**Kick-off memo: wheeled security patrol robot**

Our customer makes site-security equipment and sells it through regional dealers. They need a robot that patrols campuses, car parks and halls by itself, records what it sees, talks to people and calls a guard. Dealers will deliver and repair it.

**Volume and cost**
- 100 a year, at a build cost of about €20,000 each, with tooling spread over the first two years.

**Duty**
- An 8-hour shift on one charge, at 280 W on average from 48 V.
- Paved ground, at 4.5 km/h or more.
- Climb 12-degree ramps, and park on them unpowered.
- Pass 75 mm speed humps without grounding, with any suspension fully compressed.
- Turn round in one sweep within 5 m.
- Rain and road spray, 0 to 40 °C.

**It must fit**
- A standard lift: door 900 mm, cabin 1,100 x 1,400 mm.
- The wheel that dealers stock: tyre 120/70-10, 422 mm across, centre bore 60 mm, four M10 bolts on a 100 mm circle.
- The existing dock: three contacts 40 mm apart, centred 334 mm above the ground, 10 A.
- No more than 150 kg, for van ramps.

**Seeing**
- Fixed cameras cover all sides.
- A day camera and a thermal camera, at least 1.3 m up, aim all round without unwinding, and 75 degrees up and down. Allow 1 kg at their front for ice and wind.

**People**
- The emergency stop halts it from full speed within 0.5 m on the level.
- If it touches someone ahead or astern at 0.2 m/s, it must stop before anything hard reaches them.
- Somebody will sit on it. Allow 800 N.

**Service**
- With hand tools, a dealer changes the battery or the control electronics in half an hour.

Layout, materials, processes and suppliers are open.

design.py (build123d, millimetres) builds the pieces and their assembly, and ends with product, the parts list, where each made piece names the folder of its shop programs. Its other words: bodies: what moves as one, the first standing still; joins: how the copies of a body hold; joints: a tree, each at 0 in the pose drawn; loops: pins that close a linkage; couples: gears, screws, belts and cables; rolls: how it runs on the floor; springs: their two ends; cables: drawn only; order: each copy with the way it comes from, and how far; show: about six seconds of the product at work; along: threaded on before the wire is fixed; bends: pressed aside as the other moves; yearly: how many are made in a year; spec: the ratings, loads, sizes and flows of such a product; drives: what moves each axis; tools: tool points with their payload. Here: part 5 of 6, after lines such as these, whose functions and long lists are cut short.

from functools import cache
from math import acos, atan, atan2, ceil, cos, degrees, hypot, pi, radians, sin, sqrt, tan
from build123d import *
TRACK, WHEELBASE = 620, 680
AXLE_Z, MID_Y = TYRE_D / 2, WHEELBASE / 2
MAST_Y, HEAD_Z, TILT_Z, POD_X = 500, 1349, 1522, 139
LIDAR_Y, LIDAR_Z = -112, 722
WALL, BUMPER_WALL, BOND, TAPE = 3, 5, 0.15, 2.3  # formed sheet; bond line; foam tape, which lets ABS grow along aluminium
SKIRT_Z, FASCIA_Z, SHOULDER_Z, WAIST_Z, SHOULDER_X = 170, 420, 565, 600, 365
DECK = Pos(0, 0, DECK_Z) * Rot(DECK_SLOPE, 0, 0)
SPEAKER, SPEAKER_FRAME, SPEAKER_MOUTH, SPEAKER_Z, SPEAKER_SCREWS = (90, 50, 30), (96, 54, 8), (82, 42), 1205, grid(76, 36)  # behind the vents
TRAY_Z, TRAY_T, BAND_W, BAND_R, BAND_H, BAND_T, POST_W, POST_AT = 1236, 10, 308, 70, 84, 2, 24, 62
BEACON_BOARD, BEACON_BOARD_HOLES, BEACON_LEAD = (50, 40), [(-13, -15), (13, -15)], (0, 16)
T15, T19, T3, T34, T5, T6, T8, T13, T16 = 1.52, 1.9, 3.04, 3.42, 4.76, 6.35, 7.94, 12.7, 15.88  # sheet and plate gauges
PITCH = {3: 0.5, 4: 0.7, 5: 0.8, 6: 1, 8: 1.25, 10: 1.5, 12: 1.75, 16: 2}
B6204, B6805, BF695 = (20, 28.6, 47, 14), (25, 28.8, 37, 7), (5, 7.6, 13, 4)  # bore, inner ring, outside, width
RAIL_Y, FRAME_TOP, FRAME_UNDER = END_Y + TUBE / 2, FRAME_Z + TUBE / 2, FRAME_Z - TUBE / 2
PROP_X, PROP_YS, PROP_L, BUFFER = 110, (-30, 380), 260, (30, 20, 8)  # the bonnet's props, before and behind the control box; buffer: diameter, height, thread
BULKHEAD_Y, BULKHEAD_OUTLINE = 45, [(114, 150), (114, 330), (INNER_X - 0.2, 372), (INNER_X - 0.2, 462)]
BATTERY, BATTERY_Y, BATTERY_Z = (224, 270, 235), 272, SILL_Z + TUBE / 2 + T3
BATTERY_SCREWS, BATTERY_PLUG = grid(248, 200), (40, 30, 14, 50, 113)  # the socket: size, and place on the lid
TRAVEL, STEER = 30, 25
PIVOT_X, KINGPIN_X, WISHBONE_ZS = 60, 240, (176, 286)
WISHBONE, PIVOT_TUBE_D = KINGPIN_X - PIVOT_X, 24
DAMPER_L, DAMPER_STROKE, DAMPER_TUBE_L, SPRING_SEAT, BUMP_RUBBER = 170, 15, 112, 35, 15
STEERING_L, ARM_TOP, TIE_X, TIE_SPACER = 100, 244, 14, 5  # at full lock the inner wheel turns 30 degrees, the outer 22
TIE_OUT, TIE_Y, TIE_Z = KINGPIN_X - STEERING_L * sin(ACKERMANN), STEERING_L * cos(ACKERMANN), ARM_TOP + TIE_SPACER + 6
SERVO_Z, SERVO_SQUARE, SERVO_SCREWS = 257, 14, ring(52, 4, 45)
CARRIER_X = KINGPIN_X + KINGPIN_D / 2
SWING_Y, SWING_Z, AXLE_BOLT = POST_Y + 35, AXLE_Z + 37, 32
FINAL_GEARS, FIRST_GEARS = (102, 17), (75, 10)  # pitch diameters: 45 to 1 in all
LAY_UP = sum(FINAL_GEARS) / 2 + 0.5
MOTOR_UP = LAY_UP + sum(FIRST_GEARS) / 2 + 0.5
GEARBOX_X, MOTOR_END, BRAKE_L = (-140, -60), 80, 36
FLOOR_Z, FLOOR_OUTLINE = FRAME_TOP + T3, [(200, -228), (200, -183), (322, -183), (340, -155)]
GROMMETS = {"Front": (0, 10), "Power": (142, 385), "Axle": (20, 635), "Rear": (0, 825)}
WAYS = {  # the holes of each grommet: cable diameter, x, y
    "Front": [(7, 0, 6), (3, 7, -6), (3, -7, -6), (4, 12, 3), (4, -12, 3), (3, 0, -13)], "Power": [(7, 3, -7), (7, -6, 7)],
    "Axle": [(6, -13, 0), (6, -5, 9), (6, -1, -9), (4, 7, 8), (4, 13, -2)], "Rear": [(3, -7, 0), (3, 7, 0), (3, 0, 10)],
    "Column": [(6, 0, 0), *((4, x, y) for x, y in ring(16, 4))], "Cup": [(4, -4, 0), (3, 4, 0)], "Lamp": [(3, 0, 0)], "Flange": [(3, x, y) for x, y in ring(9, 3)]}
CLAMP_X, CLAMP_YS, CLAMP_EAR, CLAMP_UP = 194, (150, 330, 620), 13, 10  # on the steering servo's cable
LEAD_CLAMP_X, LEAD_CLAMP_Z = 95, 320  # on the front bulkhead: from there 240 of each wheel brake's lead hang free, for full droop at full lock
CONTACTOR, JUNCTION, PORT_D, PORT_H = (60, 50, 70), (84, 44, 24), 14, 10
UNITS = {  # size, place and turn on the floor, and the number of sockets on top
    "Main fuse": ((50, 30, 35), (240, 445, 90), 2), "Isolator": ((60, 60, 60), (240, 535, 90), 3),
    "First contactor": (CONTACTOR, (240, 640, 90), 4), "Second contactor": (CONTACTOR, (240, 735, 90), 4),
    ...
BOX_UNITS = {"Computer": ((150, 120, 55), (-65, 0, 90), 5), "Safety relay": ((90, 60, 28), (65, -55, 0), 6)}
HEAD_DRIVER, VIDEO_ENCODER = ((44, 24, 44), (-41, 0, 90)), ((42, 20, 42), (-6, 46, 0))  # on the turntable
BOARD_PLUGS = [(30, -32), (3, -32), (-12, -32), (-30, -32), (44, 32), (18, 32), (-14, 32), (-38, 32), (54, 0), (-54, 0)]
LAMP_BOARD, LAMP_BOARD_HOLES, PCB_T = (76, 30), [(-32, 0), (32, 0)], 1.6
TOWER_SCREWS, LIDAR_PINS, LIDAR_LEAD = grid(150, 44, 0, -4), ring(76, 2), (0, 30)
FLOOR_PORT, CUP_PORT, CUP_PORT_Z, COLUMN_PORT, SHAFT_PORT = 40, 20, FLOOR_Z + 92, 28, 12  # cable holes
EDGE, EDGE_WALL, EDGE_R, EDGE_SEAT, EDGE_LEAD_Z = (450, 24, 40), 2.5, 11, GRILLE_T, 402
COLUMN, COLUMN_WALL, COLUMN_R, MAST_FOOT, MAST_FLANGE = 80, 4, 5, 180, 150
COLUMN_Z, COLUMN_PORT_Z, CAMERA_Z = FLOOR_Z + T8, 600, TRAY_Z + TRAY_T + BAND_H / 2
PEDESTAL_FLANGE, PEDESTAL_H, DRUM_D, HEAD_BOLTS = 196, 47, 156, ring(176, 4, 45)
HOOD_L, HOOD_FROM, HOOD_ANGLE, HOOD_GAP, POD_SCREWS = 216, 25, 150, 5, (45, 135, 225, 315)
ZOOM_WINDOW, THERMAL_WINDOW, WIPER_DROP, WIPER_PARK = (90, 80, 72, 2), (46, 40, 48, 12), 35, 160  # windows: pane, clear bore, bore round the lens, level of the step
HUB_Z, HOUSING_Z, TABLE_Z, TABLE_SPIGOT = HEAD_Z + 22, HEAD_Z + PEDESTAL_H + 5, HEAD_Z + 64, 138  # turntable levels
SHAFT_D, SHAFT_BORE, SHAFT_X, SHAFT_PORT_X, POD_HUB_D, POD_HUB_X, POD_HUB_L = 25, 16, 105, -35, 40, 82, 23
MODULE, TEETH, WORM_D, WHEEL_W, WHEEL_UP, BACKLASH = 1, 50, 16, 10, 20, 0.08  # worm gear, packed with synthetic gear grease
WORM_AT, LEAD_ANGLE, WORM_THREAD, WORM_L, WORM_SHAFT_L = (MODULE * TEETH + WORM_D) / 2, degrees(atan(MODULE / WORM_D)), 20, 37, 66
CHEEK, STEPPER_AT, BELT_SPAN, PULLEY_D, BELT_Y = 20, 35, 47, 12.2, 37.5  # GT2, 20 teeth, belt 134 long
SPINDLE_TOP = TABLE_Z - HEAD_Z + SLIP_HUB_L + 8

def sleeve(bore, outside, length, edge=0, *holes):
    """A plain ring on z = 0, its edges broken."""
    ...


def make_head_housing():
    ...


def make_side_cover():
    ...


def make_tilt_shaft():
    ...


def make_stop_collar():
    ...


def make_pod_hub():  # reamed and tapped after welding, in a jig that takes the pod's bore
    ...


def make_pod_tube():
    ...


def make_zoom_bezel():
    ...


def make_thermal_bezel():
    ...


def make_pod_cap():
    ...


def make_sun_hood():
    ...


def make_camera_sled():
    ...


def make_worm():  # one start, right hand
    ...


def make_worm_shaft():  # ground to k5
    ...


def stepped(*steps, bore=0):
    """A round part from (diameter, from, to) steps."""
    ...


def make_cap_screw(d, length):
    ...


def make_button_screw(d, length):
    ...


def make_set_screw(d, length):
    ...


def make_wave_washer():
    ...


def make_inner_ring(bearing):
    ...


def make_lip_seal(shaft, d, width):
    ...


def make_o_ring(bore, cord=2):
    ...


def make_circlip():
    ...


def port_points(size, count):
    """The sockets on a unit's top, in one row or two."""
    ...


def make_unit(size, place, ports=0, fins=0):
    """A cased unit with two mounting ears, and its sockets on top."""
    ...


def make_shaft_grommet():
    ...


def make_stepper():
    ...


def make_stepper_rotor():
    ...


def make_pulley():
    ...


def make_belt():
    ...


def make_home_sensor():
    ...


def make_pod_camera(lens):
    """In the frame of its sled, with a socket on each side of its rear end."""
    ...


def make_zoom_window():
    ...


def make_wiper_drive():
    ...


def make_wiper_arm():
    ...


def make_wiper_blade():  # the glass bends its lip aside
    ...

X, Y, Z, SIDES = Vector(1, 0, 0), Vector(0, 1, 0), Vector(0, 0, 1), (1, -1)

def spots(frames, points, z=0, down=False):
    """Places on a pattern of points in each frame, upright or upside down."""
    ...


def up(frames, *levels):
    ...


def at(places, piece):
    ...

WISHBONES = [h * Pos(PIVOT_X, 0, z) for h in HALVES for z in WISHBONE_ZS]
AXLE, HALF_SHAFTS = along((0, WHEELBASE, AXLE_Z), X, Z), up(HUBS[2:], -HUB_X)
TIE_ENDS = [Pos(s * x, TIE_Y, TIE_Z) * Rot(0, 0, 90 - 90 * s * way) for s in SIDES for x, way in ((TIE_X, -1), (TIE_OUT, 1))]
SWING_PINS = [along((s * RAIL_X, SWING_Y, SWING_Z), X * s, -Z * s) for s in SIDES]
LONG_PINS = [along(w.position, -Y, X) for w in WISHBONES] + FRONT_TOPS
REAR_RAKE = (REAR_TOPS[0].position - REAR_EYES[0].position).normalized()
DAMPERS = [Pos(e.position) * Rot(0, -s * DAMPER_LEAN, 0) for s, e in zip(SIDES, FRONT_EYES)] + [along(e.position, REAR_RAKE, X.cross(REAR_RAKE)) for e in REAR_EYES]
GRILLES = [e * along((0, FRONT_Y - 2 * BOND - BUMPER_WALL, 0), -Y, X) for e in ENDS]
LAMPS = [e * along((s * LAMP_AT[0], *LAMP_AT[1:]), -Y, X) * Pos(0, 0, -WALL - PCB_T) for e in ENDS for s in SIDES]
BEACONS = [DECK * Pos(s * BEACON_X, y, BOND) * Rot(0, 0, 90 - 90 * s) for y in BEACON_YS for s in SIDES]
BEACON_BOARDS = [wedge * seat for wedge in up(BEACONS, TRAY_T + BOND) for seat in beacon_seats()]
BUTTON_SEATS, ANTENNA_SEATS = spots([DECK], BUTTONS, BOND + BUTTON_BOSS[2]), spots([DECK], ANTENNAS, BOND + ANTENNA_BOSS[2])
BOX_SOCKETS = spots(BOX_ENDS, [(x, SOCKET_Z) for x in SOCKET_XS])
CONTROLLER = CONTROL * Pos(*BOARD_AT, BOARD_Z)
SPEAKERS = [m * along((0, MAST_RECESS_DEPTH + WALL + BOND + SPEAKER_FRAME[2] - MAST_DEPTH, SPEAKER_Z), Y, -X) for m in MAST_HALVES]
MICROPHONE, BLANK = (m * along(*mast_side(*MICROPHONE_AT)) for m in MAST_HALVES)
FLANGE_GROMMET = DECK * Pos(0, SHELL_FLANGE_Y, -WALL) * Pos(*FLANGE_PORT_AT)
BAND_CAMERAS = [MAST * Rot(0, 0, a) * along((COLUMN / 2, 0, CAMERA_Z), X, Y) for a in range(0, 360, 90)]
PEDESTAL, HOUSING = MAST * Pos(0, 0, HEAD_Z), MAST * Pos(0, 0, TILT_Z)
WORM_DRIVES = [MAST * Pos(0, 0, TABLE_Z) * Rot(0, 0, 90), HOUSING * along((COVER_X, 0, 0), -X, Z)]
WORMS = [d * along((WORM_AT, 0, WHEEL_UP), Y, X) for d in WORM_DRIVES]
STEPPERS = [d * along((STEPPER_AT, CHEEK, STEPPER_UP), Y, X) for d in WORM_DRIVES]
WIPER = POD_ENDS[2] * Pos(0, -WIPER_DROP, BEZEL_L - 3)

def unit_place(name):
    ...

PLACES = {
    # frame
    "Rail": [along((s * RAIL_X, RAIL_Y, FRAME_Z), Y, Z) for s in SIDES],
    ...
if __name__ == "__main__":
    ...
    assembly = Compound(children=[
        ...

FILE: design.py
        *at(PLACES["Worm inner ring"], make_inner_ring(BF695)),  # Worm inner ring
        *at(PLACES["Worm"], make_worm()),  # Worm
        *at(PLACES["Worm shim"], sleeve(5.05, 7.5, CHEEK - 1 - WORM_L / 2)),  # Worm shim
        *at(PLACES["Worm shaft"], make_worm_shaft()),  # Worm shaft
        *at(PLACES["Worm set screw"], make_set_screw(3, 4)),  # Worm set screw
        *at(PLACES["Stepper"], make_stepper()),  # Stepper
        *at(PLACES["Stepper rotor"], make_stepper_rotor()),  # Stepper rotor
        *at(PLACES["Stepper washer"], sleeve(3.2, 7, 0.5)),  # Stepper washer
        *at(PLACES["Stepper screw"], make_button_screw(3, 8)),  # Stepper screw
        *at(PLACES["Pulley"], make_pulley()),  # Pulley
        *at(PLACES["Pulley screw"], make_set_screw(3, 4)),  # Pulley screw
        *at(PLACES["Belt"], make_belt()),  # Belt
        *at(PLACES["Home sensor"], make_home_sensor()),  # Home sensor
        *at(PLACES["Head driver"], make_unit(*HEAD_DRIVER)),  # Head driver
        *at(PLACES["Video encoder"], make_unit(*VIDEO_ENCODER)),  # Video encoder
        *at(PLACES["Sensor screw"], make_cap_screw(4, 8)),  # Sensor screw
        *at(PLACES["Head housing"], make_head_housing()),  # Head housing
        *at(PLACES["Drum screw"], make_button_screw(4, 16)),  # Drum screw
        *at(PLACES["Side cover"], make_side_cover()),  # Side cover
        *at(PLACES["Cover O-ring"], make_o_ring(124)),  # Cover O-ring
        *at(PLACES["Cover screw"], make_button_screw(4, 10)),  # Cover screw
        *at(PLACES["Tilt seal"], make_lip_seal(25, 40, 7)),  # Tilt seal
        *at(PLACES["Tilt shaft"], make_tilt_shaft()),  # Tilt shaft
        *at(PLACES["Shaft grommet"], make_shaft_grommet()),  # Shaft grommet
        *at(PLACES["Circlip"], make_circlip()),  # Circlip
        *at(PLACES["Stop collar"], make_stop_collar()),  # Stop collar
        *at(PLACES["Collar set screw"], make_set_screw(4, 8)),  # Collar set screw
        *at(PLACES["Wave washer"], make_wave_washer()),  # Wave washer
        *at(PLACES["Tilt stop screw"], make_cap_screw(6, 8)),  # Tilt stop screw
        *at(PLACES["Hub O-ring"], make_o_ring(22.5, 1.5)),  # Hub O-ring
        *at(PLACES["Pod hub"], make_pod_hub()),  # Pod hub
        *at(PLACES["Pod set screw"], make_set_screw(6, 8)),  # Pod set screw
        *at(PLACES["Pod tube"], make_pod_tube()),  # Pod tube
        *at(PLACES["Sun hood"], make_sun_hood()),  # Sun hood
        *at(PLACES["Thermal bezel"], make_thermal_bezel()),  # Thermal bezel
        *at(PLACES["Zoom bezel"], make_zoom_bezel()),  # Zoom bezel
        *at(PLACES["Pod cap"], make_pod_cap()),  # Pod cap
        *at(PLACES["Pod O-ring"], make_o_ring(90)),  # Pod O-ring
        *at(PLACES["Hood spacer"], sleeve(3.2, 6, HOOD_GAP)),  # Hood spacer
        *at(PLACES["Hood screw"], make_button_screw(3, 16)),  # Hood screw
        *at(PLACES["Pod screw"], make_button_screw(3, 10)),  # Pod screw
        *at(PLACES["Camera sled"], make_camera_sled()),  # Camera sled
        *at(PLACES["Sled screw"], make_cap_screw(4, 10)),  # Sled screw
        *at(PLACES["Thermal camera"], make_pod_camera(36)),  # Thermal camera
        *at(PLACES["Zoom camera"], make_pod_camera(50)),  # Zoom camera
        *at(PLACES["Camera screw"], make_cap_screw(4, 8)),  # Camera screw
        *at(PLACES["Thermal window"], stepped((THERMAL_WINDOW[0], 0, 2))),  # Thermal window
        *at(PLACES["Zoom window"], make_zoom_window()),  # Zoom window
        *at(PLACES["Wiper drive"], make_wiper_drive()),  # Wiper drive
        *at(PLACES["Wiper arm"], make_wiper_arm()),  # Wiper arm
        *at(PLACES["Wiper blade"], make_wiper_blade()),  # Wiper blade
    ])


# ---------------------------------------------------------------- product
S235, S355, C45, SS303 = "mild steel S235", "structural steel S355", "steel C45", "stainless steel 303"
CRMO, AL5052, AL6061 = "alloy steel 42CrMo4", "aluminium 5052-H32", "aluminium 6061-T6"
BALL_JOINT = "rod end SA 12 to ISO 12240-4, M12 stud"
TIE_END = "rod end SI 8 to ISO 12240-4, tapped M8"
SPHERICAL_BEARING = "spherical plain bearing 12 x 30 x 16, PTFE lined, 5 kN axial"
DAMPER = "coil-over damper 170 long, stroke 30, with bushed eyes and bump rubber; two-rate spring, free length 117: 25 N/mm down to 105 long, then 60 N/mm"
SERVO = "steering servo 48 V 200 W with planetary gearbox 80:1 and absolute encoder, 14 square drive, IP65"
TRANSAXLE = "transaxle gearbox 45:1 with differential and brushless motor 48 V 800 W 3000 rpm"
BRAKE = "spring-applied motor brake with torque ring, set to 1 N m, 12 V 15 W, with hand release"
FRONT_BRAKE = "sealed spring-applied hollow-shaft brake with two circuits of 30 N m each, 12 V 24 W in all, with hand release"
ENCODER = "sealed magnetic kit encoder 1024 lines"
LIDAR = "16-line lidar 12 V 10 W"
STOP = "emergency stop mushroom switch 22 mm with two break contacts, 12 V 3 A"
SLIP_RING = "capsule slip ring, 12 ways of 2 A with Ethernet"
WORM_BEARING = "flanged ball bearing F695 5 x 13 x 4"
STEPPER = "NEMA 17 stepper motor 42 x 34, 0.26 N m, 1.3 A"
WIPER_UNIT = "camera wiper with gear motor 24 V 1 W"

def made(folder, material, finish, **words):
    return {"folder": folder, "material": material, "finish": finish, **words}


def bought(name, material, finish, grams, threads=None, **words):
    return {"bought": name, "material": material, "finish": finish, "grams": grams, **({"threads": threads} if threads else {}), **words}


def thread(outside, d, start, end, pitch=None):
    return {"male": outside, "d": d, "pitch": pitch or PITCH[d], "from": start, "to": end}


def male(d, start, end, pitch=None):
    return [thread(True, d, (0, 0, start), (0, 0, end), pitch)]


def female(d, points, start, end, pitch=None):
    return [thread(False, d, (x, y, start), (x, y, end), pitch) for x, y in points]


def n(name, *numbers):
    """Copies of a piece by number; all of them if none is given."""
    return [f"{name}-{k}" for k in numbers or range(1, len(PLACES[name]) + 1)]


def nth(name, k, size):
    """The k-th set of so many copies."""
    return n(name, *range(size * (k - 1) + 1, size * k + 1))


def each(k, *names):
    return [f"{name}-{k}" for name in names]


def join(copies, hosts, how):
    """Joins copies, in equal shares, to their hosts."""
    return [[copy, hosts[k * len(hosts) // len(copies)], how] for k, copy in enumerate(copies)]


def put(copies, way=None, travel=300, **words):
    return {"put": [copies] if isinstance(copies, str) else copies, **({} if way is None else {"from": list(way), "travel": travel}), **words}


def guide(copies, *moves):
    return put(copies, path=[list(move) for move in moves])


def axis(copy):
    name, _, k = copy.rpartition("-")
    return Plane(PLACES[name][int(k) - 1]).z_dir


def fit(copies, travel=60, sign=1):
    """Steps that bring copies in along their own axes, those of one direction together."""
    ways = {}
    for copy in copies:
        ways.setdefault(tuple(round(sign * v, 6) + 0 for v in axis(copy)), []).append(copy)
    return [put(names, way, travel) for way, names in ways.items()]


def group(name, *steps):
    return {"group": name, "steps": list(steps)}


def joint(name, kind, on, place, way=None, span=None, **words):
    return {"name": name, "type": kind, "on": on, "moves": name, "at": list(place.position), "axis": list(way or Plane(place).z_dir), **({"range": span} if span else {}), **words}


def cable(d, *corners, body="frame", finish="black rubber"):
    """A cable along straight runs between corners, each bent to 3.5 diameters."""
    corners = [Vector(c) for c in corners]
    ways = [(b - a).normalized() for a, b in zip(corners, corners[1:])]
    points = [(corners[0], ways[0])]
    for corner, before, after in zip(corners[1:], ways, ways[1:]):
        leg = 3.5 * d * tan(radians(before.get_angle(after)) / 2)
        points += [(corner - before * leg, before), (corner + after * leg, after)] if leg > 0.5 else [(corner, after)]
    return {"d": d, "finish": finish, "through": [[body, list(point), list(way)] for point, way in (*points, (corners[-1], ways[-1]))]}


def spliced(first, bight, way, second):
    """One cable that hangs in a slack loop between its runs on two bodies."""
    return {**first, "through": [*first["through"], [first["through"][0][0], list(bight), list(way)], *second["through"]]}


def port(name, k, length):
    """The k-th socket on top of a unit, and the first corner of its cable."""
    size, _, count = {**UNITS, **BOX_UNITS}[name]
    return [(unit_place(name) * Pos(*port_points(size, count)[k - 1], size[2] + PORT_H + step)).position for step in (0, length)]


def socket(k, length, shift=0):
    """The same for a connector of the control box; a negative length leads inward."""
    return [(BOX_SOCKETS[k - 1] * Pos(shift, 0, (24 if length > 0 else -12) + step)).position for step in (0, length)]


def header(k, length):
    """The same for a plug on the controller board."""
    return [(CONTROLLER * Pos(*BOARD_PLUGS[k - 1], PCB_T + step)).position for step in (0, length)]


def through(name, k, *levels):
    """Corners under and over the k-th hole of a grommet in the floor."""
    (x, y), (_, u, v) = GROMMETS[name], WAYS[name][k - 1]
    return [(x + u, y + v, z) for z in levels]


def down_mast(k, top, length):
    """From that level down the column, and out by the k-th hole of its grommet."""
    _, x, y = WAYS["Column"][k - 1]
    return [(x, MAST_Y + y, top), *((x, v, COLUMN_PORT_Z - y) for v in (MAST_Y + y, MAST_Y - COLUMN / 2 - length))]


def beside_mast(k, top, length):
    """From that level down beside the column, and through the k-th hole of the grommet in the shell's flange."""
    over, under = (p.position for p in up([FLANGE_GROMMET * Pos(*WAYS["Flange"][k - 1][1:])], 30, -length))
    return [(over.X, over.Y, top), over, under]


def over_box(k):
    """The k-th cable of the loom, which is tied from the right rear prop to the front one, above the drawer's way."""
    return [(-PROP_X - 7 - 7 * (k % 2), y, LOOM_Z + 4 * k) for y in (PROP_YS[1] + 12, PROP_YS[0] + 70 - 4 * k)]


def behind(place, depth, length):
    """The same for a lead that leaves the back of a part."""
    return [p.position for p in up([place], -depth, -depth - length)]


def to_lead_clamp(s):
    """From under the floor down beside the steering servo, out by the front bulkhead's window, and through the clamp on that side."""
    (x, z), y = BRAKE_PASS, -BULKHEAD_Y - T5 - CLAMP_UP
    return [(s * x, GROMMETS["Front"][1], UNDER_Z), (s * x, 0, z), (s * x, y, z), (s * LEAD_CLAMP_X, y, z), (s * LEAD_CLAMP_X, y, LEAD_CLAMP_Z - 5)]


def run(d, start, *corners, **words):
    """A cable from one lead, by further corners, to another."""
    return cable(d, *start, *corners[:-1], *reversed(corners[-1]), **words)


def into_pod(d, start, u, v, *corners):
    """A cable from the top of a unit in the head, by a bight into the tilt shaft's grommet at u, v, and on by further corners."""
    x, y = SHAFT_PORT_X + u, MAST_Y + v
    return spliced(cable(d, start, Vector(start) + Z * 15, (x, DRIVER_Y + v, TILT_Z - 15), (x, DRIVER_Y + v, TILT_Z + 15), body="pan"), (x, y - 19, TILT_Z + 45), Y,
                   cable(d, (x, y, TILT_Z + 14), (x, y, TILT_Z), *corners, body="tilt"))


def short_pivot(k):
    """What is clamped in the k-th pair of lugs."""
    return [*each(k, "Short sleeve", "Short pin"), *nth("Pivot shim", k + len(LONG_PINS), 2), f"Pin nut-{k + len(LONG_PINS)}"]


HANDS = [(1, 1, "left"), (2, -1, "right")]
BUMP, HEAVE = round(degrees(TRAVEL / WISHBONE), 1), round(degrees(TRAVEL / (WHEELBASE - SWING_Y)), 1)
POD_PIECES = ["Pod hub", "Pod set screw", "Pod tube", "Sun hood", "Thermal bezel", "Zoom bezel", "Pod cap", "Pod O-ring", "Hub O-ring", "Hood spacer", "Hood screw", "Pod screw", "Camera sled", "Sled screw",
              "Thermal camera", "Zoom camera", "Camera screw", "Thermal window", "Zoom window", "Wiper drive", "Tilt shaft", "Shaft grommet", "Circlip",
              "Stop collar", "Collar set screw", "Wave washer"]
PAN_PIECES = ["Turntable", "Table O-ring", "Stepper washer", "Head outer ring", "Slip ring rotor", "Worm bracket", "Bracket screw", "Worm outer ring", "Stepper", "Stepper screw", "Belt", "Home sensor", "Head driver",
              "Sensor screw", "Head housing", "Drum screw", "Side cover", "Cover O-ring", "Cover screw", "Tilt seal", "Bracket dowel", "Video encoder", "Tilt stop screw"]
DAMPER_PIECES = ["Damper tube", "Damper rod", "Road spring", "Bump rubber"]
TRANSAXLE_PIECES = ["Transaxle case", "Long half shaft", "Short half shaft", "Layshaft", "Axle outer ring", "Axle inner ring", "Axle seal", "Drive stator", "Drive rotor"]
ANTENNA_BOSSES = each(1, "Antenna boss", "Right antenna boss", "Rear antenna boss")

bodies = {
    "frame": ["Rail-1"],
    "steering": [*each(1, "Steering shaft", "Drop arm", "End washer"), "Servo screw-5", *n("Tie rod ball", 1, 3), *n("Tie rod spacer", 1, 3), *n("Inner tie screw"), *n("Tie screw nut", 1, 3)],
    "rear suspension": [*n("Trailing arm"), *n("Pivot block"), "Cross tube-3", *nth("Short lug", 2, 4), *nth("Pivot bush", 3, 4), *short_pivot(3), *short_pivot(4), *n("Axle bolt"), *nth("Crush sleeve", 3, 4), *n("Axle outer ring"), *n("Axle seal"),
                        *each(1, "Transaxle case", "Drive stator", "Brake body", "Encoder body"), *n("Brake screw"), *n("Encoder screw")],
    "layshaft": ["Layshaft-1"],
    "drive rotor": each(1, "Drive rotor", "Brake disc", "Encoder disc"),
    "pan": [copy for name in PAN_PIECES for copy in n(name)],
    "tilt": [*(copy for name in POD_PIECES for copy in n(name)), *n("Head inner ring", 3, 4), *each(2, "Worm wheel", "Slip hub", "Pressure washer", "Slip spring", "Tab washer", "Slip nut", "Wheel set screw")],
    "wiper": each(1, "Wiper arm", "Wiper blade"),
    "stop button": ["Stop head-1"]}
joints = [
    joint("steering", "hinge", "frame", Pos(0, 0, ARM_TOP), span=[-STEER, STEER]),
    joint("rear suspension", "hinge", "frame", SWING_PINS[0], span=[-HEAVE, HEAVE], holds_by="load"),  # it rides on its coil springs
    joint("layshaft", "hinge", "rear suspension", AXLE * Pos(LAY_UP, 0, GEARBOX_X[1])),
    joint("drive rotor", "hinge", "rear suspension", AXLE * Pos(MOTOR_UP, 0)),
    joint("pan", "hinge", "frame", WORM_DRIVES[0]),
    joint("tilt", "hinge", "pan", HOUSING, X, [-90, 90]),
    joint("wiper", "hinge", "tilt", WIPER, span=[-110, 0]),
    joint("stop button", "slide", "frame", BUTTON_SEATS[0], span=[-5, 0], holds_by=["Stop head-1", "Stop body-1"])]
loops, springs = [], []
couples = [
    {"follows": "left rear wheel", "drive": "right rear wheel", "ratio": 1, "between": ["Long half shaft-1", "Short half shaft-1"], "unit": True},  # a differential, which lets the wheels differ in a curve
    {"follows": "layshaft", "drive": "right rear wheel", "ratio": -FINAL_GEARS[0] / FINAL_GEARS[1], "between": ["Layshaft-1", "Short half shaft-1"], "unit": True},
    {"follows": "drive rotor", "drive": "layshaft", "ratio": -FIRST_GEARS[0] / FIRST_GEARS[1], "between": ["Drive rotor-1", "Layshaft-1"], "unit": True}]

for k, s, hand in HANDS:
    bodies[f"{hand} suspension"] = [*each(k, "Lower wishbone", "Ball cup", "Lower joint race", "Race circlip"), f"Pivot tube-{2 * k - 1}", *nth("Pivot bush", 2 * k - 1, 2), *nth("Short lug", k, 2), *short_pivot(k)]
    bodies[f"{hand} upper wishbone"] = [*each(k, "Upper wishbone", "Rod end socket", "Ball joint body", "Ball joint nut"), f"Pivot tube-{2 * k}", *nth("Pivot bush", 2 * k, 2)]
    bodies[f"{hand} knuckle"] = [*each(k, "Kingpin", "Stub axle", "Steering arm", "Hub spacer", "Axle washer", "Axle nut", "Ball joint ball", "Lower joint ball", "Safety washer", "Brake carrier", "Wheel brake"),
                                 *nth("Kingpin nut", k, 2), *nth("Wheel brake screw", k, 2),
                                 *nth("Hub inner ring", k, 2), *each(2 * k, "Tie rod ball", "Tie rod spacer", "Tie screw nut"), f"Outer tie screw-{k}"]
    bodies[f"{hand} tie rod"] = [f"Tie rod-{k}", *nth("Tie rod end", k, 2), *nth("Tie rod nut", k, 2)]
    bodies[f"{hand} front wheel"] = [*each(k, "Front hub", "Wheel brake disc", "Rim", "Tyre"), *nth("Hub outer ring", k, 2), *nth("Wheel bolt", k, 4)]
    bodies[f"{hand} rear wheel"] = [("Long half shaft-1", "Short half shaft-1")[k - 1], *each(k, "Rear hub", "Hub key", "Axle inner ring"), *each(k + 2, "Rim", "Tyre", "Axle washer", "Axle nut"), *nth("Wheel bolt", k + 2, 4)]
    joints += [
        joint(f"{hand} suspension", "hinge", "frame", WISHBONES[2 * k - 2], -Y * s, [-BUMP, BUMP], holds_by="load"),  # it rides on its coil spring
        joint(f"{hand} upper wishbone", "hinge", "frame", WISHBONES[2 * k - 1], -Y * s),
        joint(f"{hand} knuckle", "ball", f"{hand} suspension", Pos(s * KINGPIN_X, 0, WISHBONE_ZS[0])),
        joint(f"{hand} tie rod", "ball", "steering", TIE_ENDS[2 * k - 2], X),
        joint(f"{hand} front wheel", "hinge", f"{hand} knuckle", Pos(s * TRACK / 2, 0, AXLE_Z), X),
        joint(f"{hand} rear wheel", "hinge", "rear suspension", Pos(s * TRACK / 2, WHEELBASE, AXLE_Z), X)]
    loops += [{"between": [f"{hand} knuckle", f"{hand} upper wishbone"], "type": "ball", "at": [s * KINGPIN_X, 0, WISHBONE_ZS[1]], "axis": list(Z)},
              {"between": [f"{hand} tie rod", f"{hand} knuckle"], "type": "ball", "at": [s * TIE_OUT, TIE_Y, TIE_Z], "axis": list(Z)}]
    for j, end, arm, pin in ((k, "front", f"{hand} suspension", Y), (k + 2, "rear", "rear suspension", X)):
        name, place = f"{hand} {end} damper", DAMPERS[j - 1]
        low, high, top = (list(p.position) for p in up([place], SPRING_SEAT, DAMPER_L - SPRING_SEAT, DAMPER_L))
        bodies[name], bodies[f"{name} rod"] = each(j, "Damper tube", "Road spring"), each(j, "Damper rod", "Bump rubber")
        joints += [joint(name, "hinge", arm, place, pin), joint(f"{name} rod", "slide", name, place, span=[-DAMPER_STROKE, DAMPER_STROKE])]
        loops.append({"between": [f"{name} rod", "frame"], "at": top, "axis": list(pin)})
        springs.append({"copy": f"Road spring-{j}", "from": [name, low], "to": [f"{name} rod", high]})

for k, name in ((1, "pan"), (2, "tilt")):
    bodies[f"{name} worm"] = [*each(k, "Worm", "Worm shaft", "Worm set screw", "Pulley", "Pulley screw"), *nth("Worm inner ring", k, 2), *nth("Worm shim", k, 2)]
    bodies[f"{name} rotor"] = [f"Stepper rotor-{k}", *each(k + 2, "Pulley", "Pulley screw")]
    joints += [joint(f"{name} worm", "hinge", "pan", WORMS[k - 1]), joint(f"{name} rotor", "hinge", "pan", STEPPERS[k - 1])]
    couples += [{"follows": f"{name} worm", "drive": name, "ratio": TEETH, "between": each(k, "Worm", "Worm wheel")},
                {"follows": f"{name} rotor", "drive": f"{name} worm", "between": n("Pulley", k + 2, k), "belt": f"Belt-{k}"}]

# Steel is MIG welded and aluminium TIG welded. ABS is bonded to ABS with methacrylate and to aluminium with foam tape, PA12 with epoxy, lenses and windows with neutral silicone, the red strips with acrylic tape.
joins = [
    *(pair for rail in n("Rail") for pair in join([*n("End tube"), *n("Cross tube", 1, 2), *n("Mast tube")], [rail], "weld")),
    *join(n("Post"), n("Rail"), "weld"), *join(n("Post"), ["Cradle tube-1"], "weld"), *join(n("Outrigger"), n("Post"), "weld"), *join(n("Hanger"), n("End tube"), "weld"),
    *join(n("Bulkhead"), n("Cross tube", 1, 2), "weld"), *join(n("Bulkhead"), n("Servo plate"), "weld"), *join(n("Sill tab"), 2 * n("Sill"), "weld"), *join(n("Sill"), n("Battery tray"), "weld"),
    *join(n("Crush sleeve"), n("Mast tube", 1, 1, 1, 2, 2, 2) + 2 * n("Cradle tube") + n("Trailing arm", 2, 1, 2, 1), "weld"),
    *join(n("Small sleeve"), 4 * n("End tube", 1) + n("Hanger", 2, 1, 2, 1) + 4 * n("End tube", 2) + n("Hanger", 4, 3, 4, 3) + n("Rail", 1, 1, 1, 2, 2, 2), "weld"),
    *join(n("Lug"), n("Post"), "weld"), *join(n("Short lug"), n("Lower wishbone") + 2 * ["Cross tube-3"] + 2 * ["Mast tube-1"], "weld"),
    *join(n("Pivot tube"), each(1, "Lower wishbone", "Upper wishbone") + each(2, "Lower wishbone", "Upper wishbone"), "weld"),
    *join(n("Rod end socket"), n("Upper wishbone"), "weld"), *join(n("Ball cup"), n("Lower wishbone"), "weld"), *join(n("Brake carrier"), n("Stub axle"), "weld"),
    *join(n("Pivot block"), n("Trailing arm"), "weld"), *join(n("Trailing arm"), ["Cross tube-3"], "weld"),
    *join(n("Stub axle"), n("Kingpin"), "weld"), *join(n("Steering arm"), n("Kingpin"), "weld"), *join(n("Brake carrier"), n("Kingpin"), "weld"),
    *join(n("Mast foot") + n("Mast gusset") + n("Shell flange") + n("Mast flange"), n("Mast column"), "weld"), *join(n("Mast gusset"), n("Mast foot"), "weld"),
    *join(each(1, "Lidar foot", "Lidar seat"), n("Lidar cup"), "weld"), *join(n("Pod hub"), n("Pod tube"), "weld"),
    *join(n("Pivot bush"), n("Pivot tube") + n("Pivot block"), "press"), *join(n("Hub outer ring"), n("Front hub"), "press"), *join(n("Tyre"), n("Rim"), "press"),
    *join(n("Head outer ring"), 2 * n("Turntable") + n("Side cover"), "press"), *join(n("Tilt seal") + n("Pan seal"), n("Side cover") + n("Pedestal"), "press"),
    *join(n("Clinch nut") + n("Standoff"), n("Control box"), "press"), ["Shaft grommet-1", "Tilt shaft-1", "press"], *join(n("Outrigger pad"), n("Outrigger"), "press"),
    *join(n("Floor clinch nut"), n("Floor"), "press"), *join(n("Medium clinch nut"), n("Panel rail") + n("Floor"), "press"), *join(n("Large clinch nut"), 2 * n("Battery tray") + n("Floor"), "press"),
    *join(n("Drawer stud"), n("Box drawer"), "press"), ["Blanking plug-1", "Mast cover-2", "press"],
    *join(n("Worm outer ring"), n("Worm bracket"), "press"), *join(n("Worm inner ring"), n("Worm shaft"), "press"),
    *join(n("Lower joint race"), n("Ball cup"), "press"), *join(n("Bracket dowel"), each(1, "Turntable", "Side cover"), "press"),
    *join(n("Lidar dowel"), n("Lidar seat"), "press"), *join(n("Sonar"), n("Bumper"), "press"), ["Encoder disc-1", "Drive rotor-1", "press"],
    *join(each(1, "Headlight lens left", "Headlight lens right", "Tail lens right", "Tail lens left"), each(1, "Reflector left", "Reflector right") + each(2, "Reflector left", "Reflector right"), "glue"),
    *join(n("Reflector left"), n("Fascia"), "glue"), *join(n("Reflector right"), n("Fascia"), "glue"), *join(n("Door edging"), n("Side panel"), "glue"),
    *join(n("Panel tape"), n("Side panel"), "glue"), *join(n("Panel tape"), n("Panel rail"), "glue"), *join(n("Bow tape"), n("Bonnet bow"), "glue"),
    *join(n("Bow tape") + n("Shell brim") + n("Cup seal"), n("Upper shell"), "glue"), *join(n("Shell brim"), n("Waist seal"), "glue"), ["Lid gasket-1", "Box lid-1", "glue"],
    *join(n("Contact edge"), n("Grille"), "glue"), *join(n("Beacon wedge"), n("Beacon base"), "glue"), *join(n("Speaker frame"), n("Mast cover"), "glue"), ["Nose trim-1", "Nose housing-1", "glue"],
    *join([*each(1, "Plinth", "Nose housing", "Strip left", "Strip right"), *n("Beacon base"), *n("Button boss"), *ANTENNA_BOSSES], n("Upper shell"), "glue"),
    ["Cap pad-1", "Nose housing-1", "glue"], *join(n("Seam block"), ["Mast cover-1"], "glue"), *join(n("Mast rib"), n("Mast cover"), "glue"), *join(n("Band tray"), n("Mast cover"), "glue"),
    *join(n("Band window") + n("Side window") + n("Band post") + n("Lid seal"), n("Band lid"), "glue"), *join(n("Band post"), n("Band window", 2, 1, 1, 2), "glue"),
    *join(n("Band post"), n("Side window"), "glue"),
    *join(each(1, "Thermal window", "Zoom window", "Wiper drive", "Slip ring body"), each(1, "Thermal bezel", "Zoom bezel", "Zoom window", "Pan spindle"), "glue")]


def frame_steps():
    return [
        put("Rail-1"), put(n("Cross tube", 1, 2) + n("Mast tube"), -X), put("Rail-2", -X), put("End tube-1", -Y), put("End tube-2", Y), put(n("Post") + n("Hanger"), -Z), put("Cradle tube-1", -Z),
        put(n("Bulkhead"), -Z, 400), put("Servo plate-1", -Z), put(n("Outrigger"), -Z), put(nth("Short lug", 3, 4), -Z, 400), put(n("Lug"), Y, 600),
        *fit(n("Small sleeve") + nth("Crush sleeve", 1, 8)), *fit(n("Outrigger pad"))]


def pivot_steps(k, way):
    """The shims of the k-th pivot go in from that side, then its bolt and nut."""
    return [put(nth("Pivot shim", k, 2), way, 60), *fit([(n("Long pin") + n("Short pin"))[k - 1]], 120 if k <= len(LONG_PINS) else 55), *fit([f"Pin nut-{k}"], 12)]


def wishbone_steps(k, out):
    pivot = lambda j: [*fit(nth("Pivot bush", j, 2)), *fit([f"Long sleeve-{j}"], 100)]
    return [
        group(f"lower wishbone {k}", put(f"Lower wishbone-{k}"), put(f"Pivot tube-{2 * k - 1}", -out), put(f"Ball cup-{k}", out), put(nth("Short lug", k, 2), Z), *pivot(2 * k - 1),
              put(each(k, "Lower joint race", "Lower joint ball"), -Z), put(f"Race circlip-{k}", -Z)),
        group(f"ball joint {k}", put(each(k, "Ball joint body", "Ball joint ball")), put(f"Ball joint nut-{k}", -out)),
        group(f"upper wishbone {k}", put(f"Upper wishbone-{k}"), put(f"Pivot tube-{2 * k}", -out), put(f"Rod end socket-{k}", out), *pivot(2 * k), put(f"@ball joint {k}", out))]


def corner_steps(k, out):
    low, high = 2 * k - 1, 2 * k
    bearing = lambda j, way: put(each(j, "Hub outer ring", "Hub inner ring"), way)
    return [
        *wishbone_steps(k, out),
        group(f"corner {k}", put(f"Kingpin-{k}"), put(f"Stub axle-{k}", out), put(f"Brake carrier-{k}", out), put(f"Steering arm-{k}", Z), put(f"@lower wishbone {k}", -Z), put(f"@upper wishbone {k}", Z),
              put(f"Safety washer-{k}", -Z), *fit(nth("Kingpin nut", k, 2)), put(each(k, "Wheel brake", "Wheel brake disc"), out), *fit(nth("Wheel brake screw", k, 2), 30)),
        put(f"@corner {k}", out), *pivot_steps(low, -out), *pivot_steps(high, Z),
        group(f"damper {k}", put(each(k, *DAMPER_PIECES)), *fit([f"Short sleeve-{k}", f"Long sleeve-{k + 4}"], 100), *fit(nth("Damper spacer", k, 2))),
        put(f"@damper {k}", axis(f"Damper tube-{k}")), *pivot_steps(k + 6, out), *pivot_steps(k + 4, Z),
        group(f"tie rod {k}", put(f"Tie rod-{k}"), put(f"Tie rod nut-{low}", -out), put(f"Tie rod nut-{high}", out),
              put(each(low, "Tie rod end", "Tie rod ball"), -out), put(each(high, "Tie rod end", "Tie rod ball"), out)),
        put(n("Tie rod spacer", low, high), Z, 60), put(f"@tie rod {k}", Z, 60), *fit(each(k, "Inner tie screw", "Outer tie screw")), *fit(n("Tie screw nut", low, high), 25),
        group(f"hub {k}", put(f"Front hub-{k}"), bearing(low, -out), put(f"Hub spacer-{k}", out), bearing(high, out)), put(f"@hub {k}", out)]


def chassis_steps():
    return [
        put(each(1, "Steering servo", "Steering shaft"), Z), *fit(nth("Servo screw", 1, 4)), guide("Drop arm-1", -Z * 17, -Y * 140), put("End washer-1", -Z), put("Servo screw-5", -Z),
        *corner_steps(1, X), *corner_steps(2, -X), *fit(n("Lead clamp")), *fit(n("Lead clamp screw")),
        group("transaxle", put([copy for name in TRANSAXLE_PIECES for copy in n(name)]), put(each(1, "Brake body", "Brake disc"), X), *fit(n("Brake screw")),
              put(each(1, "Encoder body", "Encoder disc"), X), *fit(n("Encoder screw")), put(n("Hub key"), Z), *fit(n("Rear hub"), 120)),
        *(group(f"damper {j}", put(each(j, *DAMPER_PIECES)), *fit(n("Short sleeve", j, j + 2))) for j in (3, 4)),
        group("rear axle", put("Cross tube-3"), put(n("Trailing arm"), Z), put(n("Pivot block"), -Y), put(nth("Short lug", 2, 4), Z), *fit(nth("Crush sleeve", 3, 4)), *fit(nth("Pivot bush", 3, 4)),
              *fit(n("Short sleeve", 7, 8)), put("@damper 3", REAR_RAKE), put("@damper 4", REAR_RAKE), *pivot_steps(9, Y), *pivot_steps(10, Y), put("@transaxle", -Z), *fit(n("Axle bolt"))),
        put("@rear axle", -Z), *(step for k in (11, 12, 13, 14) for step in pivot_steps(k, Y if k < 13 else -Z)),
        *fit(n("Axle washer")), *fit(n("Axle nut"))]


def last_steps():
    """With the robot on stands: the battery from below, then the wheels."""
    return [
        group("cradle", put("Battery tray-1"), put(n("Sill"), -Z), put(n("Sill tab", 1, 2), -Y), put(n("Sill tab", 3, 4), -Z), *fit(nth("Large clinch nut", 1, 4)), put("Battery-1", Z), *fit(n("Battery screw"), 300)),
        put("@cradle", -Z, 400), *fit(n("Cradle bolt")), guide(n("Cradle nut", 3, 4), Z * 25, Y * 60, -Z * 300),
        *(step for k, s, _ in HANDS for step in (guide(f"Sill bolt-{k}", Y * 52, X * s * 400), guide(f"Cradle nut-{k}", -Y * 12, Z * 12, Y * 10 + Z * 10, X * s * 70, Y * 150, -Z * 300))),
        *(step for j in (1, 2, 3, 4) for step in (group(f"wheel {j}", put(f"Rim-{j}"), *fit([f"Tyre-{j}"], 150)), put(f"@wheel {j}", axis(f"Rim-{j}")))), *fit(n("Wheel bolt"))]


def electric_steps():
    return [
        group("floor", put("Floor-1"), *fit(n("Floor clinch nut") + nth("Medium clinch nut", 3, 4) + n("Large clinch nut", 5, 6))),
        put("@floor", Z), *fit(n("Floor bolt")), *fit(n("Floor nut"), 25), *fit(each(1, "Front grommet", "Power grommet", "Axle grommet", "Rear grommet")),
        put([copy for name in (*UNITS, "Contactor", "Junction box", "Drawer runner", "Cable clamp") if name in PLACES for copy in n(name)], Z), *fit(n("Unit screw")[:-4] + n("Runner screw")),
        *(step for k in (1, 2, 3, 4) for step in (group(f"prop {k}", put(f"Bonnet prop-{k}"), put(f"Prop nut-{k}", -Z), put(f"Bonnet buffer-{k}", Z)), put(f"@prop {k}", Z))),
        *(guide(n("Prop nut", k + 4, k + 6), -Z * 50, X * s * 400) for k, s, _ in HANDS),
        group("mast", put("Mast column-1"), put("Mast foot-1", -Z), put("Mast gusset-1", X), put("Mast gusset-2", -X), put("Shell flange-1", Z, 700), put("Mast flange-1", Z), put("Mast flange-2", Z), *fit(n("Column grommet") + n("Flange grommet"))),
        put("@mast", Z), *fit(n("Mast bolt"), 200), put(nth("Mast nut", 1, 3), -Z, 400), guide(nth("Mast nut", 2, 3), -Z * 25, Y * 45, -Z * 400),
        group("control box", put("Control box-1"), *fit(n("Clinch nut"), 15), put(n("Standoff"), -Z), put(each(1, *BOX_UNITS), Z), put("Controller board-1", Z), *fit(n("Unit screw")[-4:] + n("Board screw"), 150),
              *fit(n("Panel socket") + n("Fan")), *fit(n("Socket nut"), 15), *fit(n("Fan screw"))),
        group("box lid", put("Box lid-1"), put("Lid gasket-1", -Z)),
        group("drawer", put("Box drawer-1"), put(n("Drawer stud"), -Z), *fit(n("Rubber mount")), put("@control box", Z), *fit(n("Box screw"), 150), put("@box lid", Z), *fit(n("Lid screw"), 20)),
        group("lidar", put("Lidar cup-1"), put("Lidar foot-1", -Z), put("Lidar seat-1", Z), *fit(n("Lidar dowel") + n("Cup grommet")), put(each(1, "Lidar base", "Lidar window"), Z), *fit(n("Lidar screw"), 300)),
        put("@lidar", Z), *fit(n("Foot screw"))]


def mask_steps(k, out, lenses):
    return [
        group(f"mask {k}", put(f"Fascia-{k}"), put(each(k, "Reflector left", "Reflector right"), -out), put(each(1, *lenses), out),
              *(put(nth(name, k, 2), -out) for name in ("Lamp board", "Lamp gasket", "Lamp cover", "Lamp grommet")), *fit(nth("Lamp cover screw", k, 4))),
        put(f"@mask {k}", out), put(f"Bumper-{k}", out), *fit(nth("Sonar", k, 2) + nth("Mask screw", k, 2)), *fit(nth("Mask nut", 2 * k - 1, 2), 20),
        put(f"Grille-{k}", out), put(f"Contact edge-{k}", out), *fit(nth("Grille screw", k, 2)), *fit(nth("Mask nut", 2 * k, 2), 20)]


def body_steps():
    rise = Plane(DECK).z_dir
    speaker = lambda k: [*fit([f"Speaker frame-{k}"]), *fit([f"Speaker-{k}"]), *fit(nth("Speaker screw", k, 4))]
    return [
        *mask_steps(1, -Y, ("Headlight lens left", "Headlight lens right")), *mask_steps(2, Y, ("Tail lens left", "Tail lens right")),
        *(group(f"charging strip {k}", put(f"Charging strip-{k}"), put(f"Terminal screw-{k}", Y), put(f"Ring lug-{k}", -Y), put(f"Terminal nut-{k}", -Y)) for k in (1, 2, 3)),
        put("Guard-1", -Y), put("Rear guard-1", Y), put("Contact block-1", Y), *(put(f"@charging strip {k}", Y) for k in (1, 2, 3)),
        *fit(n("Strip screw") + n("Guard screw") + n("Block screw"), 90), *fit(n("Guard nut"), 20),
        group("stop button", put("Button boss-1"), put(each(1, "Stop body", "Stop head"), rise), put("Button nut-1", -rise), put("Stop contacts-1", -rise)),
        group("start button", put("Button boss-2"), put("Start button-1", rise), put("Button nut-2", -rise)),
        *(group(f"brim {k}", put(f"Shell brim-{k}"), put(nth("Shell pillar", k, 2), -Z), put(nth("Pillar washer", k, 2), Z), *fit(nth("Pillar screw", k, 2))) for k in (1, 2)),
        group("upper shell", put("Upper shell-1"), put(each(1, "Strip left", "Strip right"), -Y), put(n("Beacon base"), rise),
              put(n("Bow tape"), -rise), put(n("Bonnet bow"), -rise), put("Cup seal-1", Z), put("@brim 1", -Z), put("@brim 2", -Z), put("Waist seal-1", -Z),
              put("@stop button", rise), put("@start button", rise), put(ANTENNA_BOSSES, rise), put(n("Antenna jack"), -rise, 80), *fit(n("Antenna nut"))),
        put("@upper shell", Z, 900), *fit(nth("Wide washer", 1, 4)), *fit(n("Shell screw") + nth("Pillar screw", 2, 4)), put("Plinth-1", Z, 700), *fit(n("Antenna")),
        put("@drawer", -X, 600), guide(n("Drawer screw"), Z * 70, -X * 300),
        # the lidar lifts out once its cap is off; a long key reaches its screw through the floor
        group("nose", put("Nose housing-1"), put("Cap pad-1", -Z), put("Nose trim-1", Z)), put("@nose", Z), put("Lidar cap-1", Z), *fit(n("Lidar cap screw")),
        *(group(f"beacon {k}", put(f"Beacon wedge-{k}"), *fit(nth(f"{colour} beacon board", j, 2)), *fit(nth("Lamp screw", k, 4)))
          for k, (colour, j) in enumerate((("Red", 1), ("Red", 2), ("Blue", 1), ("Blue", 2)), 1)),
        *(put(f"@beacon {k}", rise) for k in (1, 2, 3, 4)), put(n("Red beacon lens") + n("Blue beacon lens"), rise), *fit(n("Lens screw"), 15),
        # each side comes off on four screws and opens the whole bay; the left door alone gives the main fuse, and the right one the fuse box
        *(step for k, s, hand in HANDS for step in (
            group(f"{hand} side", put(f"Panel rail-{k}"), *fit(nth("Medium clinch nut", k, 4), 100), put(nth("Panel tape", k, 2), X * s), put(f"Side panel-{k}", X * s), *fit([f"Door edging-{k}"])), put(f"@{hand} side", X * s))),
        *fit(n("Panel screw")), *fit(n("Door")), *fit(n("Door screw")),
        group("front mast cover", put("Mast cover-1"), *speaker(1), *fit(n("Microphone") + n("Microphone nut"), 30), put(["Mast rib-1", *n("Seam block")], Y), *fit(nth("Seam screw", 1, 4)), put("Band tray-1", Z)),
        put("@front mast cover", -Y),
        group("rear mast cover", put("Mast cover-2"), *speaker(2), *fit(n("Blanking plug")), put("Mast rib-2", -Y), put("Band tray-2", Z)), put("@rear mast cover", Y),
        *fit(nth("Seam screw", 2, 4)), *fit(nth("Wide washer", 2, 4), 40), *fit(n("Tray screw"), 40),
        *fit(n("Band camera"), 150), *fit(n("Band camera screw"), 150),
        # the band lifts over the head's foot on four screws, and bares its cameras
        group("band", put("Band lid-1"), put(n("Band post"), -Z), put(n("Band window") + n("Side window"), -Z), put("Lid seal-1", Z)), put("@band", Z), *fit(n("Post screw"), 25)]


def worm_drive_steps(k):
    frame = Plane(WORM_DRIVES[k - 1])
    u, v, w = frame.x_dir, frame.y_dir, frame.z_dir
    return [
        group(f"slip clutch {k}", put(f"Slip hub-{k}"), *(put(copy, w) for copy in each(k, "Worm wheel", "Pressure washer", "Slip spring", "Tab washer", "Slip nut"))),
        *fit(nth("Bracket dowel", k, 2)), put(f"@slip clutch {k}", w), put(("Slotted nut-1", "Circlip-1")[k - 1], w), *fit([f"Wheel set screw-{k}"]),
        guide(f"Worm bracket-{k}", w * 4, u * 100), put(f"Home sensor-{k}", -v), *fit([*nth("Bracket screw", k, 2), f"Sensor screw-{k}"]),
        *(guide(each(j, "Worm outer ring", "Worm inner ring"), v * s * 10, u * 100) for j, s in ((2 * k - 1, -1), (2 * k, 1))),
        put(f"Worm-{k}", u), put(nth("Worm shim", k, 2), u), put(f"Worm shaft-{k}", v), *fit([f"Worm set screw-{k}"]), guide(each(k, "Stepper", "Stepper rotor"), -v * 26, u * 100), *fit(nth("Stepper washer", k, 4)), *fit(nth("Stepper screw", k, 4)),
        put(n("Pulley", k, k + 2), v), *fit(n("Pulley screw", k, k + 2)), put(f"Belt-{k}", in_place="wound")]  # the belt is slipped on with its pulleys and tightened by the stepper


def pod_steps(k, out, kind):
    front, rear = 2 * k - 1, 2 * k
    wiper = [put("Wiper drive-1", Y), put(each(1, "Wiper arm", "Wiper blade"), -Y)] if kind == "Zoom" else []
    return [
        group(f"pod {k}", put(f"Pod tube-{k}"), put(f"Pod hub-{k}", -out)), put(f"@pod {k}", out), *fit([f"Pod set screw-{k}"], 90),
        group(f"camera {k}", put(f"Pod cap-{k}"), put(f"Pod O-ring-{rear}", -Y), put(f"Camera sled-{k}", -Y), *fit(nth("Sled screw", k, 2), 100), put(f"{kind} camera-1", Z), *fit(nth("Camera screw", k, 2))),
        group(f"bezel {k}", put(f"{kind} bezel-1"), put(f"Pod O-ring-{front}", Y), put(f"{kind} window-1", -Y), *wiper),
        put(f"@camera {k}", Y), put(f"@bezel {k}", -Y), *fit(nth("Hood spacer", k, 4), 20), put(f"Sun hood-{k}", Z), *fit(nth("Hood screw", k, 4) + nth("Pod screw", k, 4), 17)]


def head_steps():
    bearing = lambda j, way: put(each(j, "Head outer ring", "Head inner ring"), way)
    cover = lambda k, out: [put(f"Side cover-{k}"), bearing(k + 2, -out), put(f"Tilt seal-{k}", out), put(f"Cover O-ring-{k}", -out)]
    return [
        group("tilt drive", *cover(1, X), put("Tilt shaft-1", -X), *worm_drive_steps(2), put("Shaft grommet-1", Z),
              put("Circlip-2", -X), put("Stop collar-1", -X), *fit(n("Collar set screw")), put("Wave washer-1", -X)),
        group("right cover", *cover(2, -X), *fit(n("Tilt stop screw"))), group("spindle", put("Pan spindle-1"), *fit(n("Head socket"))),
        group("turntable", put("Turntable-1"), bearing(1, -Z), put("Pan spacer-1", Z), bearing(2, Z), put("Table O-ring-1", Z)),
        group("head", put("Pedestal-1"), put("@spindle", Z), *fit(n("Spindle screw")), put("Pan seal-1", Z), put("@turntable", Z),
              put("Video encoder-1", Z), *fit(n("Sensor screw", 5, 6)), *worm_drive_steps(1),
              put(each(1, "Slip ring body", "Slip ring rotor"), Z), put("Head driver-1", Z), *fit(n("Sensor screw", 3, 4)), put("Head housing-1", Z), *fit(n("Drum screw")),
              put("@tilt drive", X), put("@right cover", -X), *fit(n("Cover screw")), put("Hub O-ring-1", X), put("Hub O-ring-2", -X)),
        put("@head", Z), *(guide(copy, Z * 22, Vector(*point)) for copy, point in zip(n("Head bolt"), HEAD_BOLTS)), *pod_steps(1, X, "Thermal"), *pod_steps(2, -X, "Zoom")]


# Rails
#   48 V 60 A: battery, main fuse, isolator; from there the body converter, and two contactors in series for the motor controller and the head converter.
#     The strips at the tail charge it with 10 A through the fused charge port of its BMS, which keeps them dead until the dock's pilot contact closes.
#   24 V 3 A: head converter, mast junction, head socket and slip ring, head driver.
#   12 V 25 A: body converter, fuse box; from there computer 5 A, controller board 10 A, Ethernet switch 3 A, recorder 3 A, amplifier 5 A, router 2 A, lidar 2 A, satellite receiver 1 A,
#     and 2 A by mast junction, head socket and slip ring to the video encoder, which feeds both pod cameras (14 W).
#     Head socket and slip ring have four ways for 24 V, four for 12 V and four for 100BASE-TX, which carries data only.
#   12 V behind the controller board's own fuses: safety relay 8 A (6.1 drawn); behind that relay each wheel brake 3 A (2 drawn) and the motor brake 2 A (1.25 drawn).
#   PoE, limited at each of four ports: the band cameras, each on a lead of its own.
# Drivers and inputs
#   Safety relay: each contact of the stop button in a channel of its own, both contact edges, the contactors' mirror contacts; the start button resets it.
#     It feeds both contactors and, through the controller board, all three brakes: a stop cuts all five drives and sets the brakes, and the cameras stay on.
#     Lidar and sonars watch the whole width, and slow the robot to 0.2 m/s for an obstacle within 1.5 m. If it is still faster at 0.7 m, the controller board drops the relay's enable input.
#   Motor controller: drive motor (50 A peak), its encoder, steering servo with its encoder (15 A peak).
#   Controller board: by the front, rear and deck junctions the brakes (the front ones' first circuit on an output of its own), sonars (RS-485), lamps and beacons; fans;
#     CAN to the computer and the motor controller.
#   Ethernet switch, 9 of 12 ports: band cameras, video encoder, lidar, computer, recorder, router. The computer also has the satellite receiver's data (USB) and the amplifier's sound, both ways.
#   Amplifier: the microphone in the mast's right side, and a speaker behind the vents of each mast cover.
#   Head driver, on RS-485 from the video encoder: pan and tilt steppers (1.3 A), home sensors, wiper.
# Single cores: 10 mm2 from the battery on, 6 mm2 for each motor phase, 4 mm2 for charging. Every other cable holds all the cores of its device, sized for its fuse.
# Each cable has a keyed, sealed plug and a socket of its own; the lamp and beacon boards get their leads on the bench. Ties and plugs are left out
RED, PLUG_Z, UNDER_Z, LOOM_Z = "red rubber", BATTERY_Z + BATTERY[2] + 7, FRAME_UNDER - 8, WAIST_Z + 35
PLUG_X, PLUG_Y = BATTERY_PLUG[3] + BATTERY_PLUG[0] / 2, BATTERY_Y + BATTERY_PLUG[4]
MOTOR_Z, CLAMP_Z, LIDAR_LEAD_Y, BRAKE_LEAD = AXLE_Z + MOTOR_UP, FLOOR_Z + CLAMP_UP, LIDAR_Y + LIDAR_LEAD[1], (-42, AXLE_Z + 45)
BRAKE_PASS, BRAKE_BIGHT = (60, 345), (158, -50, 225)  # a wheel brake's lead: x, z in the bulkhead's window, and the foot of its loop
EDGE_LEADS = spots(GRILLES, [(0, EDGE_LEAD_Z)], EDGE_SEAT + BOND)
RING_Z, DRIVER_TOP, ENCODER_TOP = HEAD_Z + SPINDLE_TOP + 6, TABLE_Z + HEAD_DRIVER[0][2], TABLE_Z + VIDEO_ENCODER[0][2]
(_, DRIVER_Y, _), (ENCODER_X, ENCODER_Y, _) = PLACES["Head driver"][0].position, PLACES["Video encoder"][0].position
cables = [
    # 48 V
    run(7, [(PLUG_X, PLUG_Y - 7, PLUG_Z)], *through("Power", 1, PLUG_Z, 530), port("Main fuse", 1, 80), finish=RED),
    run(7, port("Main fuse", 2, 75), port("Isolator", 1, 80), finish=RED),
    run(7, port("Isolator", 2, 70), port("Body converter", 3, 65), finish=RED),
    run(7, port("Isolator", 3, 60), port("First contactor", 1, 75), finish=RED),
    run(7, port("First contactor", 4, 65), port("Second contactor", 2, 65), finish=RED),
    run(7, port("Second contactor", 4, 75), port("Motor controller", 10, 60), finish=RED),
    run(7, port("Second contactor", 1, 90), port("Head converter", 4, 65), finish=RED),
    run(7, [(PLUG_X, PLUG_Y + 7, PLUG_Z)], *through("Power", 2, PLUG_Z, 500), port("Motor controller", 9, 75)),
    run(7, port("Motor controller", 7, 70), port("Head converter", 3, 65)),
    run(7, port("Head converter", 2, 80), port("Body converter", 2, 70)),
    # motor phases, encoder and brake; wheel brakes; steering
    *(spliced(cable(d, *start, *through("Axle", k, z, FRAME_UNDER)), (0.6 * x, WHEELBASE - 110, MOTOR_Z + 45), -Z,
              cable(d, (x, WHEELBASE - r - 20, MOTOR_Z), (x, WHEELBASE - r, MOTOR_Z), body="rear suspension"))
      for d, start, k, z, x, r in ((6, port("Motor controller", 1, 80), 1, 555, 0, 52), (6, port("Motor controller", 3, 75), 2, 565, 20, 52), (6, port("Motor controller", 5, 80), 3, 540, 40, 52),
                                   (4, port("Motor controller", 6, 55), 5, 500, MOTOR_END + BRAKE_L + 11, 19), (4, port("Rear junction", 5, 45), 4, 515, MOTOR_END + 20, 43.5))),

    *(spliced(cable(4, *start, *through("Front", k + 3, z, UNDER_Z), *to_lead_clamp(s)), (s * BRAKE_BIGHT[0], *BRAKE_BIGHT[1:]), X * s,
              cable(4, (s * CARRIER_X, *BRAKE_LEAD), (s * (CARRIER_X + T13), *BRAKE_LEAD), body=f"{hand} knuckle"))
      for (k, s, hand), start, z in zip(HANDS, (port("Front junction", 8, 55), port("Front junction", 6, 55)), (490, 555))),
    run(7, through("Front", 1, SERVO_Z + 165, 505), (20, 62, 505), *((x, y, CLAMP_Z) for x, y in ((90, 62), (CLAMP_X, 62), (CLAMP_X, 655))), (150, 745, 570), port("Motor controller", 8, 40)),
    # 12 V and 24 V
    run(8, port("Body converter", 1, 110), port("Fuse box", 1, 100)),
    run(5, port("Fuse box", 2, 115), *over_box(2), socket(1, 30)),
    run(6, port("Fuse box", 3, 35), socket(10, 30)),
    run(4, port("Fuse box", 4, 110), *over_box(1), port("Video recorder", 2, 90)),
    run(4, port("Fuse box", 5, 90), (0, 410, 625), port("Router", 4, 110)),
    run(5, port("Fuse box", 6, 125), *over_box(4), port("Amplifier", 1, 60)),
    run(3, port("Fuse box", 7, 20), (-195, 500, 530), port("Satellite receiver", 2, 20)),
    run(3, port("Fuse box", 8, 130), *over_box(6), (4, -25, CUP_PORT_Z), (4, LIDAR_LEAD_Y, CUP_PORT_Z), [(4, LIDAR_LEAD_Y, LIDAR_Z)]),
    run(4, port("Fuse box", 9, 25), (0, 600, 535), port("Mast junction", 8, 30)),
    run(5, port("Fuse box", 10, 50), port("Ethernet switch", 6, 45)),
    run(4, port("Head converter", 1, 45), (185, 300, 535), port("Mast junction", 3, 22)),
    # Ethernet
    *(run(4, port("Ethernet switch", k, rise), *reversed(down_mast(k + 1, CAMERA_Z, length)), [camera.position])
      for k, (camera, rise, length) in enumerate(zip(BAND_CAMERAS, (40, 45, 65, 40), (35, 35, 30, 40)), 1)),
    run(4, port("Ethernet switch", 5, 130), *over_box(8), (-4, -35, CUP_PORT_Z), (-4, LIDAR_LEAD_Y, CUP_PORT_Z), [(-4, LIDAR_LEAD_Y, LIDAR_Z)]),
    run(4, port("Ethernet switch", 7, 45), port("Mast junction", 6, 45)),
    run(4, port("Ethernet switch", 8, 130), *over_box(3), port("Video recorder", 1, 90)),
    run(4, port("Ethernet switch", 9, 100), (120, 590, 620), port("Router", 3, 120)),
    run(4, port("Ethernet switch", 10, 145), *over_box(10), socket(3, 30)),
    run(6, down_mast(1, HEAD_Z, 40), port("Mast junction", 2, 60)),
    # from the control box
    run(4, socket(2, 25), port("Amplifier", 5, 40)),
    run(7, socket(4, 20), port("Front junction", 5, 70)),
    run(4, socket(5, 30), (200, 30, 560), (205, 290, 530), port("First contactor", 2, 45)),
    run(4, port("First contactor", 3, 40), (240, 710, 600), port("Second contactor", 3, 50)),
    run(4, socket(6, 20), (90, 480, 570), port("Motor controller", 4, 35)),
    run(7, socket(7, 45), (60, 570, 650), port("Rear junction", 7, 60)),
    run(6, socket(8, 20), port("Deck junction", 1, 70)),
    run(4, socket(9, 20), (-85, 480, 560), port("Satellite receiver", 1, 55)),
    # speakers and microphone, and what the upper shell carries
    run(3, behind(SPEAKERS[0], -SPEAKER[2], -20), *beside_mast(1, 1100, 30), *over_box(12), port("Amplifier", 4, 60)),
    run(3, behind(SPEAKERS[1], -SPEAKER[2], -20), (-65, MAST_Y + 60, 1150), *beside_mast(2, 1000, 30), *over_box(13), port("Amplifier", 3, 60)),
    run(3, behind(MICROPHONE, 22, 20), *beside_mast(3, 1000, 30), *over_box(11), port("Amplifier", 2, 60)),
    run(3, behind(ANTENNA_SEATS[0], 24, 40), port("Router", 1, 110)),
    run(3, behind(ANTENNA_SEATS[1], 24, 85), (120, 600, 700), port("Router", 2, 80)),
    run(3, behind(ANTENNA_SEATS[2], 24, 40), port("Satellite receiver", 3, 90)),
    run(4, behind(BUTTON_SEATS[0], 47, 20), port("Deck junction", 2, 65)),
    run(4, behind(BUTTON_SEATS[1], 35, 20), port("Deck junction", 4, 40)),
    *(run(3, behind(board * Pos(*BEACON_LEAD) * Pos(-2, 0), 0, 14), *behind(beacon, -2 * TRAY_T, drop), *corners, port("Deck junction", k, rise))
      for board, beacon, (drop, corners, k, rise) in zip(BEACON_BOARDS[::2], BEACONS, ((50, [(-40, 420, 690)], 5, 130), (40, [], 6, 40), (95, [], 8, 40), (95, [], 3, 40)))),
    *(run(3, behind(first * Pos(*BEACON_LEAD) * Pos(2, 0), 0, 14), behind(second * Pos(*BEACON_LEAD), 0, 14)) for first, second in zip(BEACON_BOARDS[::2], BEACON_BOARDS[1::2])),
    # lamps, sonars, contact edges and charging strips
    run(3, behind(LAMPS[0], 0, 65), port("Front junction", 7, 45)),
